## Background
Biology laboratories move DNA into bacteria and other cells by giving a small liquid sample a short high-voltage pulse. They need a sterile electroporation cuvette with a 2 mm gap between its two electrodes. It is filled by pipette, capped, pushed into a pulser's chamber, pulsed once, emptied and thrown away.

## Goals
- The field is within 4 % of 12.5 kV/cm at 2.5 kV. An empty cuvette does not spark over at 3 kV.
- Samples of 50 to 350 µl lie wholly between the electrodes, and their level can be seen from outside.
- A pipette stem 1.5 mm thick reaches the bottom.
- A full cuvette loses nothing in 30 minutes.
- The cap keeps splashes in but lets a puff of gas out. It pulls off with 2 to 10 N in gloved fingers and stands a 60 N thumb push.
- Factory cost is at most 0.45 euro before wrapping and sterilising, at 1,000,000 a year.

## Constraints
- The outside is that of a standard cuvette, 12.5 x 12.5 x 45 mm without its cap, for chambers 12.65 to 13 mm square.
- Two spring contacts, 10 mm wide, press on opposite sides from 5 to 22 mm above the chamber floor. They rub with up to 10 N as the cuvette goes in and out, held by its body. The pulser's lid guards live parts.
- Plain chambers are up to 25 mm deep. Keyed ones are 30 mm deep, with a slot 3 mm wide and 1.5 mm deep in the middle of one contact side, from 25 mm above the floor to the top. The cuvette must fit both and engage the slot.
- Racks hold capped cuvettes at 18 mm pitch, under a lid 60 mm above their floor.
- Capped mass is at most 10 g.
- Use is from -20 to 40 °C, often chilled, with ethanol wipes outside. Sterilising is by electron beam.

The designer's answer:

## What the 4 % on the field means

Field is voltage over gap, so 2.5 kV across 2 mm gives 12.5 kV/cm, and 4 % of field is about 0.08 mm of gap. I set the gap at 2.00 ± 0.05 mm, which gives 12.2 to 12.8 kV/cm, within 2.6 %.

The obvious layout is a moulded tube with two metal plates glued inside. With the tube held to ±0.05 mm and each plate to ±0.03 mm, the gap already wanders by ±0.11 mm, or 5.5 %, before the glue lines add theirs. Glue would also touch the sample and need time to cure.

Instead, the body is moulded round the electrodes while both are pressed against one ground steel blade. The blade's thickness sets the gap, and errors in the metal go to the outside, where the sprung contacts absorb them. Each electrode is 5.25 mm deep within ±0.03 mm, so the outside span is 12.5 ± 0.11 mm. At its largest, 12.61 mm, it still enters a 12.65 mm chamber.

## Carrying current from the outside to the liquid

Each electrode needs a flat face outside for the contact, a flat face inside for the liquid and solid metal between them. It must also stay put in the plastic with no fastener.

A solid block behind both faces would work electrically. It adds about 27 mm² of section over 23.5 mm of length, and swapping that much plastic for aluminium adds 0.9 g an electrode. The cuvette would go from 8.7 to 10.6 g, over the limit, and the block would give the plastic nothing to hook behind.

An H section solves both. The outer plate is 12.5 mm wide and 1.4 mm thick, the web 2 mm, and the inner plate 11 mm wide and 0.9 mm thick. Plastic fills the two grooves and locks the section sideways; plastic above and below locks it lengthwise. One part serves both sides, turned half round.

The metal runs from 2 to 25.5 mm above the floor, so it covers the contact zone of 5 to 22 mm. Its flat outer face is 11.9 mm wide against the contacts' 10 mm.

The material is aluminium 6063-T6, left bare because anodising insulates. Stainless steel in the same shape would weigh 12.4 g for the pair alone.

## The web has to stand the mould

Melt at an assumed 50 MPa tries to push each electrode off the blade. It acts on at most the outer plate's area less the part that the blade covers: 12.5 x 23.5 − 200 = 94 mm², or 4.7 kN. A sprung pad therefore presses each electrode with 5 kN. It is locked before the melt comes, because melt in the grooves pushes the outer plate outwards with up to 12 kN. Through the web, the pad's 5 kN is 5,000 / (2 x 23.5) = 106 MPa, against a yield of about 170 MPa. The 5 kN is only 0.3 kN above a force that rests on an assumed pressure, so the real pressure has to be worked out before the pad is sized; the web yields at about 8 kN.

## A well for 50 to 350 µl

The well is 2 mm across the gap and 9.2 mm wide at its top, narrowing to 8.8 mm by the draft on its plastic ends. It is 22.5 mm deep from its lowest point to the top of the metal, so it holds 400 µl between the plates. The floor is a shallow V, 0.5 mm deep, which gathers the last drop in the middle. A 1.5 mm stem has 0.25 mm of room on each side.

Above the metal is a 0.5 mm plastic lip over the sawn ends. Two slopes then open the well into the upper chamber over 2.5 mm of height, so that liquid runs down instead of resting on a step. The mouth is 10 mm square with a 0.5 mm lead-in for the pipette, and the upper wall is 1.25 mm thick just below the rim's lead-ins.

## Keeping liquid in and sparks out

There is no gasket. Each inner plate reaches at least 0.9 mm past the well's ends and 1 mm below its floor. The plastic shrinks onto that border, and a leak would have to creep round the buried plate.

Dry, 3 kV over the smallest gap of 1.95 mm is 1.5 kV/mm, about half of what air stands. Outside, the metal sides are 9.7 mm apart across the clear faces.

## Clear plastic shrunk round metal

Polycarbonate shrinks about 42 millionths per kelvin more than aluminium. From setting at 145 °C down to -20 °C that is 0.7 % of strain, or about 16 MPa where the plastic is fully held. Polystyrene is cheaper and as clear, but it is brittle and likely to craze under a lasting strain like that. Polycarbonate yields near 60 MPa and stands the electron beam. The section's buried corners have 0.3 and 0.4 mm radii, and the inserts go into the mould hot.

## Standing in two kinds of chamber

The cuvette stands on two rails under a thin base. A key, 2 mm wide, 2.5 mm high and 1 mm proud, sits just above one electrode, from 26 mm up. It clears a plain chamber 25 mm deep by 1 mm. In a keyed chamber it has 0.5 mm of slot on each side, and it still reaches 0.5 mm into the slot when a 13 mm chamber lets the body lie against the far wall.

## A cap that grips without a tight fit

A plug in the mouth would carry splashes on its sides into the pipette's path, and would hold gas in. I use a skirt outside the rim. If the skirt itself were the fit, small errors in two square mouldings would make it loose or jammed. So the skirt clears the body by 0.5 mm at its edge, and one rounded rib in the middle of each side overlaps the wall by 0.15 mm. The 1 mm skirt bows and acts as the spring.

The ribs bear on a 0.4 mm land near the free edge, where the skirt gives most. I estimate 31 N on all four together, so at a friction of 0.25 the cap breaks away at 7.8 N. The roof lands on the rim as a stop and splash guard, but is not gas-tight.

The grip is an upright half-round tab, 7.5 mm high and 1.4 to 1.5 mm thick. In HDPE I estimate that it buckles at about 100 N. Low-density polyethylene, at about a quarter of the stiffness, would fold near 25 N, under the thumb's 60 N.

## Making a million

- **Electrodes, 2,000,000 a year:** extruded, cold drawn to size, sawn, deburred at the ends and cleaned. At 0.45 euro for the whole cuvette there is no money for milling, so drawing holds the sizes that the mould bears on. This asks for one section throughout.
- **Body:** injection moulded in two halves that open towards the metal sides, with a slide for each clear side. The blade draws out of the mouth, so bore and well ends have 0.5° of draft. The rails run along the halves' pull. The gate is on the key's tip and feeds the thick shoulder behind it.
- **Cap:** injection moulded in a straight-pull tool. The ribs' 0.2 mm undercut strips off the core.

Nothing is bought in finished.

## Order of assembly

Clean and gauge two electrodes and heat them to 120 °C. Stand them in the mould, close it, press both onto the blade, lock the pads and inject the body. Draw the pads and blade, and eject. Wash, dry, and check gap, leaks and insulation. Press the cap on until its roof meets the rim, then wrap and sterilise.

## Check against the brief

- **Field within 4 %:** met at the gap's limits, 2.6 %; that mouldings keep to ±0.05 mm once the blade is drawn is to be tested.
- **No spark at 3 kV when empty:** to be tested. The air gap has margin at 1.5 kV/mm, but a spark could also creep along the well's plastic ends.
- **50 to 350 µl, level visible:** met; 400 µl fits between the plates, seen through the clear ends.
- **1.5 mm stem:** met, in a 2 mm gap.
- **No loss in 30 minutes:** to be tested, after chilling and an ethanol wipe.
- **Splashes in, gas out:** to be tested.
- **Cap pull of 2 to 10 N:** missed at the tight end. Nominal is 7.8 N, but with cap and body each 0.07 mm off I estimate 4.2 to 11.4 N. Creep in storage will lower it, and chilling will raise it. Before release the skirt must become half as stiff and each rib's overlap grow from 0.15 to 0.25 mm, so that size errors count for less: I then estimate 4.7 to 8.3 N, and 2.3 N at the loose end if creep halves it. How such a skirt bows over the deeper ribs, whether chilling adds more than the 1.7 N then left below 10 N, and whether the ribs still strip off the core, has to be worked out first; the model still has the stiffer skirt and the 0.15 mm overlap. A pull test, also chilled and after storage, must settle the ribs.
- **60 N thumb push:** to be tested, also at 40 °C, where HDPE is softer; estimated limit 100 N.
- **Chamber, contacts and slot:** the outside is the standard 12.5 x 12.5 x 45 mm, plus the key. Contacts met, with metal from 2 to 25.5 mm behind their 5 to 22 mm; slot met, with a 2 mm key in 3 mm. The fit in the smallest chamber is to be tested: the largest span, 12.61 mm, leaves only 0.04 mm in 12.65 mm, so every lot is gauged.
- **Rack:** met; the cap is 15.5 mm square at 18 mm pitch, and the capped height is 54 mm under the 60 mm lid.
- **Mass:** met, 8.7 g against 10 g: body 3.8, electrodes 4.2, cap 0.7.
- **-20 to 40 °C, ethanol and electron beam:** materials chosen for it; cracking round the metal is to be tested.
- **0.45 euro:** not costed, so not shown. Metal, drawing, sawing, plastic, moulding cycles, washing and checks must be added up before release. The unmachined electrodes, single moulding shot and push-on cap without glue or gasket serve it.

Still open: the grooves leave plastic nearly 3 mm thick, which may sink. Trial mouldings must show that it stays tight on the metal and clear at the well.

Trade-offs that I accept: a plain chamber deeper than 26 mm needs a slot for the key. The cuvette must be pulled from the chamber by its body, since the contacts can rub harder than the cap grips.

design.py (build123d, millimetres) builds the pieces and their assembly, and ends with product, the parts list, where each made piece names the folder of its shop programs. Its other words: bodies: what moves as one, the first standing still; joins: how the copies of a body hold; joints: a tree, each at 0 in the pose drawn; holds_by: the pair that keeps a setting, or hand, or load; loose: taken away before the rest moves; stops: copies that meet at the end of a range; order: each copy with the way it comes from, and how far; show: about six seconds of the product at work; yearly: how many are made in a year; spec: the ratings, loads, sizes and flows of such a product; fills: oil, gas, sand, potting or vacuum in a vessel, not drawn.

FILE: design.py
"""Electroporation cuvette, 2 mm gap: a clear body moulded round two aluminium electrodes, and a push-on cap."""
from math import radians, tan

from build123d import *


# Body
SIDE = 12.5  # standard cuvette, 12.5 x 12.5 x 45, for a sprung holder of 12.65 to 13
HEIGHT = 45
CORNER_R = 0.3
DRAFT = 0.5  # bore, well, the channel under the base, and the cap's tab
MOUTH = 10  # standard cuvette, 10 x 10 inside, at the top of the drafted bore
MOUTH_LEAD = 0.5  # lead-in for the pipette
RIM_LEAD, RIM_LEAD_H = 0.25, 0.7  # lead-in for the cap, round the outside of the rim
BORE_R = 0.5
FUNNEL_H = 3
LAND = 0.5  # lip of plastic over each inner plate's sawn edge
GAP = 2  # between the electrodes, within 0.05; the mould's core sets it
WELL_W = 9.2  # at its top
FLOOR_Z = 3  # lowest point of the well, which holds 400 microlitres
FLOOR_RISE = 0.5  # V floor that gathers the last drop
BASE_W, BASE_D, BASE_H = 10, 11, 2
LEDGE = 0.6  # the side walls run on under the inner plates' corners
RAIL_W, RAIL_H = 1, 0.8
# The key stands above the far plate: it takes the slot of a keyed chamber, and clears a plain one 25 deep
KEY_W, KEY_H, KEY_OUT, KEY_DRAFT = 2, 2.5, 1, 10

# Electrode: a length of H section
ELECTRODE_H = 23.5
OUTER_T = 1.4
INNER_W, INNER_T = 11, 0.9  # wider than the well by 0.9 or more at each end, where the plastic seals on it
WEB_T = 2
ROOT_R = 0.4

# Cap
CAP_SIDE = 15.5
CAP_WALL, CAP_ROOF = 1, 1.5
CAP_DEPTH = 4.5  # the roof lands on the rim
CAP_DRAFT = 1
CAP_CORNER_R, CAP_EDGE_R = 0.4, 0.1
CAP_R = 0.3  # inside corners and the root of the tab
CEILING_R = 0.2
TAB_R, TAB_T = 7.5, 1.5
RIB_R = 1.3
RIB_LEAD, RIB_RELIEF = 1.2, 0.6  # length and depth of the ribs' lead-in
RIB_LAND = 0.4  # the length that bears
RIB_BACK, RIB_FALL = 0.2, 0.5  # above it the ribs fall back, so that they bear where the skirt is springy
GRIP = 0.3  # interference across each pair of ribs; half is left with cap and body each 0.07 off

ELECTRODE_TOP = BASE_H + ELECTRODE_H
WELL_TOP = ELECTRODE_TOP + LAND
SHOULDER = ELECTRODE_TOP + FUNNEL_H
KEY_Z = SHOULDER - KEY_H / 2
CAP_Z = HEIGHT - CAP_DEPTH
CAP_H = CAP_DEPTH + CAP_ROOF
CAP_LIFT = 12
ON_FLOOR = (Align.CENTER, Align.CENTER, Align.MIN)

ELECTRODE_PLACES = [Location((0, 0, BASE_H), (0, 0, turn)) for turn in (0, 180)]


def electrode_section():
    """Corners (x, y, radius) of the H, about the cuvette's axis. The outer plate is flush with the body."""
    contact, back = SIDE / 2, SIDE / 2 - OUTER_T
    wetted, buried = GAP / 2, GAP / 2 + INNER_T
    half = [
        (SIDE / 2, -contact, CORNER_R),
        (SIDE / 2, -back, 0),  # sharp, as the mould shuts off here
        (WEB_T / 2, -back, ROOT_R),
        (WEB_T / 2, -buried, ROOT_R),
        (INNER_W / 2, -buried, CORNER_R),
        (INNER_W / 2, -wetted, CORNER_R),
    ]
    return half + [(-x, y, r) for x, y, r in reversed(half)]


def make_electrode():
    corners = electrode_section()
    with BuildPart() as electrode:
        with BuildSketch() as section:
            Polygon(*[(x, y) for x, y, _ in corners], align=None)
            for x, y, radius in corners:
                if radius:
                    fillet(section.vertices().sort_by_distance((x, y, 0))[0], radius)
        extrude(amount=ELECTRODE_H)
    return electrode.part


def make_bore():
    """The room inside the body: chamber, funnel and well."""
    with BuildPart() as bore:
        with BuildSketch(Plane.XY.offset(HEIGHT)):
            RectangleRounded(MOUTH, MOUTH, BORE_R)
        extrude(amount=FLOOR_Z - HEIGHT, taper=DRAFT)

        # Funnel and well, across the gap
        with BuildSketch(Plane.YZ):
            half = [(GAP / 2, 0), (GAP / 2, WELL_TOP), (MOUTH / 2, SHOULDER), (MOUTH / 2, HEIGHT)]
            Polygon(*half, *[(-y, z) for y, z in reversed(half)], align=None)
        extrude(amount=SIDE, both=True, mode=Mode.INTERSECT)

        # The well's drafted ends and V floor, along the gap
        with BuildSketch(Plane.XZ):
            foot = FLOOR_Z + FLOOR_RISE
            half = [(WELL_W / 2 - (WELL_TOP - foot) * tan(radians(DRAFT)), foot), (WELL_W / 2, WELL_TOP),
                    (MOUTH / 2, SHOULDER), (MOUTH / 2, HEIGHT)]
            Polygon((0, FLOOR_Z), *half, *[(-x, z) for x, z in reversed(half)], align=None)
        extrude(amount=SIDE, both=True, mode=Mode.INTERSECT)

        # Lead-in at the mouth
        with BuildSketch(Plane.XY.offset(HEIGHT)):
            RectangleRounded(MOUTH + 2 * MOUTH_LEAD, MOUTH + 2 * MOUTH_LEAD, BORE_R + MOUTH_LEAD)
        extrude(amount=-1.5 * MOUTH_LEAD, taper=45)
    return bore.part


def make_envelope():
    """The outside of body and electrodes together."""
    with BuildPart() as envelope:
        with BuildSketch(Plane.XY.offset(BASE_H)):
            RectangleRounded(SIDE, SIDE, CORNER_R)
        extrude(amount=HEIGHT - BASE_H)
        rim = envelope.faces().sort_by(Axis.Z)[-1]
        chamfer(rim.edges(), RIM_LEAD, RIM_LEAD_H, reference=rim)

        # Ledge between the outer plates
        with BuildSketch(Plane.XY.offset(BASE_H)):
            Rectangle(SIDE, SIDE - 2 * OUTER_T)
        extrude(amount=-LEDGE)

        # Base, with a channel that leaves two rails
        Box(BASE_W, BASE_D, BASE_H, align=ON_FLOOR)
        with BuildSketch(Plane.XZ):
            RectangleRounded(BASE_W - 2 * RAIL_W, 2 * RAIL_H, CORNER_R)
        extrude(amount=SIDE / 2, both=True, taper=-DRAFT, mode=Mode.SUBTRACT)

        # Key
        with BuildSketch(Plane.XZ.offset(-SIDE / 2)):
            with Locations((0, KEY_Z)):
                SlotOverall(KEY_H, KEY_W, rotation=90)
        extrude(amount=-KEY_OUT, taper=KEY_DRAFT)
    return envelope.part


def make_body():
    envelope, bore, electrode = make_envelope(), make_bore(), make_electrode()
    with BuildPart() as body:
        add(envelope)
        add(bore, mode=Mode.SUBTRACT)
        with Locations(*ELECTRODE_PLACES):
            add(electrode, mode=Mode.SUBTRACT)
    return body.part


def make_rib():
    """A round friction rib: lead-in, land and neck."""
    crest = RIB_LEAD + RIB_LAND
    with BuildPart() as rib:
        with BuildSketch(Plane.XZ):
            Polygon((0, 0), (RIB_R - RIB_RELIEF, 0), (RIB_R, RIB_LEAD), (RIB_R, crest),
                    (RIB_R - RIB_BACK, crest + RIB_FALL), (RIB_R - RIB_BACK, CAP_DEPTH), (0, CAP_DEPTH), align=None)
        revolve(axis=Axis.Z)
    return rib.part


def make_socket():
    """The room inside the cap, with a rib in the middle of each side."""
    rib = make_rib()
    with BuildPart() as socket:
        with BuildSketch():
            RectangleRounded(CAP_SIDE - 2 * CAP_WALL, CAP_SIDE - 2 * CAP_WALL, CAP_R)
        extrude(amount=CAP_DEPTH, taper=CAP_DRAFT)
        fillet(socket.edges().group_by(Axis.Z)[-1], CEILING_R)
        with PolarLocations((SIDE - GRIP) / 2 + RIB_R, 4):
            add(rib, mode=Mode.SUBTRACT)
    return socket.part


def make_tab():
    """The half-round grip: a drafted blade with a rounded root, trimmed to the arc."""
    with BuildPart() as tab:
        with BuildSketch(Plane.YZ) as blade:
            Trapezoid(TAB_T, TAB_R + 1, 90 - DRAFT, align=(Align.CENTER, Align.MIN))
            Rectangle(TAB_T + 3 * CAP_R, CAP_ROOF / 2, align=(Align.CENTER, Align.MAX))
            fillet(blade.vertices().sort_by_distance((0, 0, 0))[:2], CAP_R)
        extrude(amount=CAP_SIDE / 2, both=True)
        with BuildSketch(Plane.XZ):
            Circle(TAB_R)
        extrude(amount=TAB_T, both=True, mode=Mode.INTERSECT)
    return tab.part


def make_cap():
    socket, tab = make_socket(), make_tab()
    with BuildPart() as cap:
        with BuildSketch():
            RectangleRounded(CAP_SIDE, CAP_SIDE, CAP_CORNER_R)
        extrude(amount=CAP_H, taper=CAP_DRAFT)
        fillet(cap.edges().group_by(Axis.Z)[-1], CAP_EDGE_R)
        with Locations((0, 0, CAP_H)):
            add(tab)
        add(socket, mode=Mode.SUBTRACT)
    return cap.part


if __name__ == "__main__":
    body, electrode, cap = make_body(), make_electrode(), make_cap()
    assembly = Compound(children=[
        Location((0, 0, 0)) * body,  # Body-1
        *[place * electrode for place in ELECTRODE_PLACES],  # Electrode
        Location((0, 0, CAP_Z)) * cap,  # Cap-1
    ])

TAB_GRIP = [0, 0, CAP_Z + CAP_H + TAB_R / 2]
BODY_GRIP = [0, 0, (SHOULDER + CAP_Z) / 2]

# The four ribs rub on the straight wall, and then run off over the rim's lead-in
RIB_RUN = CAP_DEPTH - RIB_LEAD - RIM_LEAD_H
RIB_FREE = RIB_RUN + RIM_LEAD_H * GRIP / 2 / RIM_LEAD
PRESS_HOME, PRESS_RIM = 31, 21  # newtons on all four ribs, with the cap home and at the end of the straight wall
STICK, SLIP = 0.25, 0.2  # friction of HDPE on PC, at rest and sliding
RAMP = RIM_LEAD / RIM_LEAD_H
BREAKAWAY, RUB_HOME, RUB_RIM = STICK * PRESS_HOME, SLIP * PRESS_HOME, SLIP * PRESS_RIM
RAMP_ON = PRESS_RIM * (SLIP + RAMP) / (1 - SLIP * RAMP)
RAMP_OFF = PRESS_RIM * (SLIP - RAMP) / (1 + SLIP * RAMP)

product = {
    "name": "Electroporation cuvette, 2 mm gap",
    "yearly": 1000000,
    "pieces": {
        "Body": {"folder": "body", "material": "PC", "finish": "clear #d5cdea plastic"},
        "Electrode": {"folder": "electrode", "material": "aluminium 6063-T6", "finish": "aluminium"},
        "Cap": {"folder": "cap", "material": "HDPE", "finish": "frosted #f2f5fb plastic"},
    },
    "bodies": {"cuvette": ["Body-1", "Electrode-1", "Electrode-2"], "cap": ["Cap-1"]},
    "joins": [["Body-1", "Electrode-1", "overmould"], ["Body-1", "Electrode-2", "overmould"]],
    "joints": [
        # The cap is free after CAP_DEPTH; the rest of the range is the hand lifting it clear
        {"name": "cap", "type": "slide", "on": "cuvette", "moves": "cap", "at": [0, 0, HEIGHT], "axis": [0, 0, 1],
         "range": [0, CAP_LIFT], "loose": True, "holds_by": ["Cap-1", "Body-1"]},
    ],
    "stops": [{"joint": "cap", "at": 0, "between": ["Cap-1", "Body-1"]}],
    "order": [
        {"put": ["Electrode-1", "Electrode-2"]},
        # The body has no way in: it is injected round the electrodes as they lie in the mould
        {"put": ["Body-1"], "from": [0, 0, 1], "travel": HEIGHT},
        {"put": ["Cap-1"], "from": [0, 0, 1], "travel": CAP_LIFT},
    ],
    "show": [
        {"move": {"cap": CAP_LIFT}, "seconds": 2},
        {"move": {"cap": CAP_LIFT}, "seconds": 2},
        {"move": {"cap": 0}, "seconds": 2},
    ],
    "fills": [{"in": "Body-1", "of": "water", "litres": 0.0004}],
    "spec": {
        "size": [CAP_SIDE, CAP_SIDE, CAP_Z + CAP_H + TAB_R],
        "grams": 9,
        "volts": 3000,  # the highest pulse; the pulser's lid guards the bare plates
        "mates": [["Body-1", "cuvette"]],
        "wetted": ["Body-1", "Electrode-1", "Electrode-2"],
        "meets": ["water", "ethanol"],
        "range_c": [-20, 40],  # it is often chilled before use
        "loads": [{"on": "Cap-1", "newtons": 60, "way": [0, 0, -1], "at": [0, 0, CAP_Z + CAP_H + TAB_R]}],
        "acts": [
            {"act": "lift", "mate": "bench", "grip": "Body-1", "at": BODY_GRIP, "by": ["weight"],
             "curve": [[0, 0.085], [30, 0.085]], "source": "worked"},
            {"act": "pull cap off", "joint": "cap", "from": 0, "to": CAP_LIFT, "grip": "Cap-1", "at": TAB_GRIP,
             "hold": "Body-1", "by": [["Cap-1", "Body-1"]],
             "curve": [[0, 0], [0.05, BREAKAWAY], [0.1, RUB_HOME], [RIB_RUN, RUB_RIM], [RIB_RUN + 0.05, RAMP_OFF],
                       [RIB_FREE, 0], [CAP_LIFT, 0]],
             "source": "worked"},
            {"act": "press cap on", "joint": "cap", "from": CAP_LIFT, "to": 0, "grip": "Cap-1", "at": TAB_GRIP,
             "hold": "Body-1", "by": [["Cap-1", "Body-1"]],
             "curve": [[CAP_LIFT, 0], [RIB_FREE, 0], [RIB_RUN, RAMP_ON], [RIB_RUN - 0.1, RUB_RIM], [0.1, RUB_HOME],
                       [0, RAMP_ON]],
             "source": "worked"},
            {"act": "push into pulser chamber", "mate": "cuvette holder", "grip": "Body-1", "at": BODY_GRIP,
             "by": ["friction of the chamber's spring contacts"],
             "curve": [[0, 0], [2, 6], [4, 4], [23, 4], [23.5, 10]], "source": "estimated, usually 3 to 10 N"},
            {"act": "pull from pulser chamber", "mate": "cuvette holder", "grip": "Body-1", "at": BODY_GRIP,
             "by": ["friction of the chamber's spring contacts"],
             "curve": [[0, 0], [0.2, 5], [1, 4], [21.5, 4], [23.5, 0.085]], "source": "estimated, usually 3 to 10 N"},
        ],
    },
}
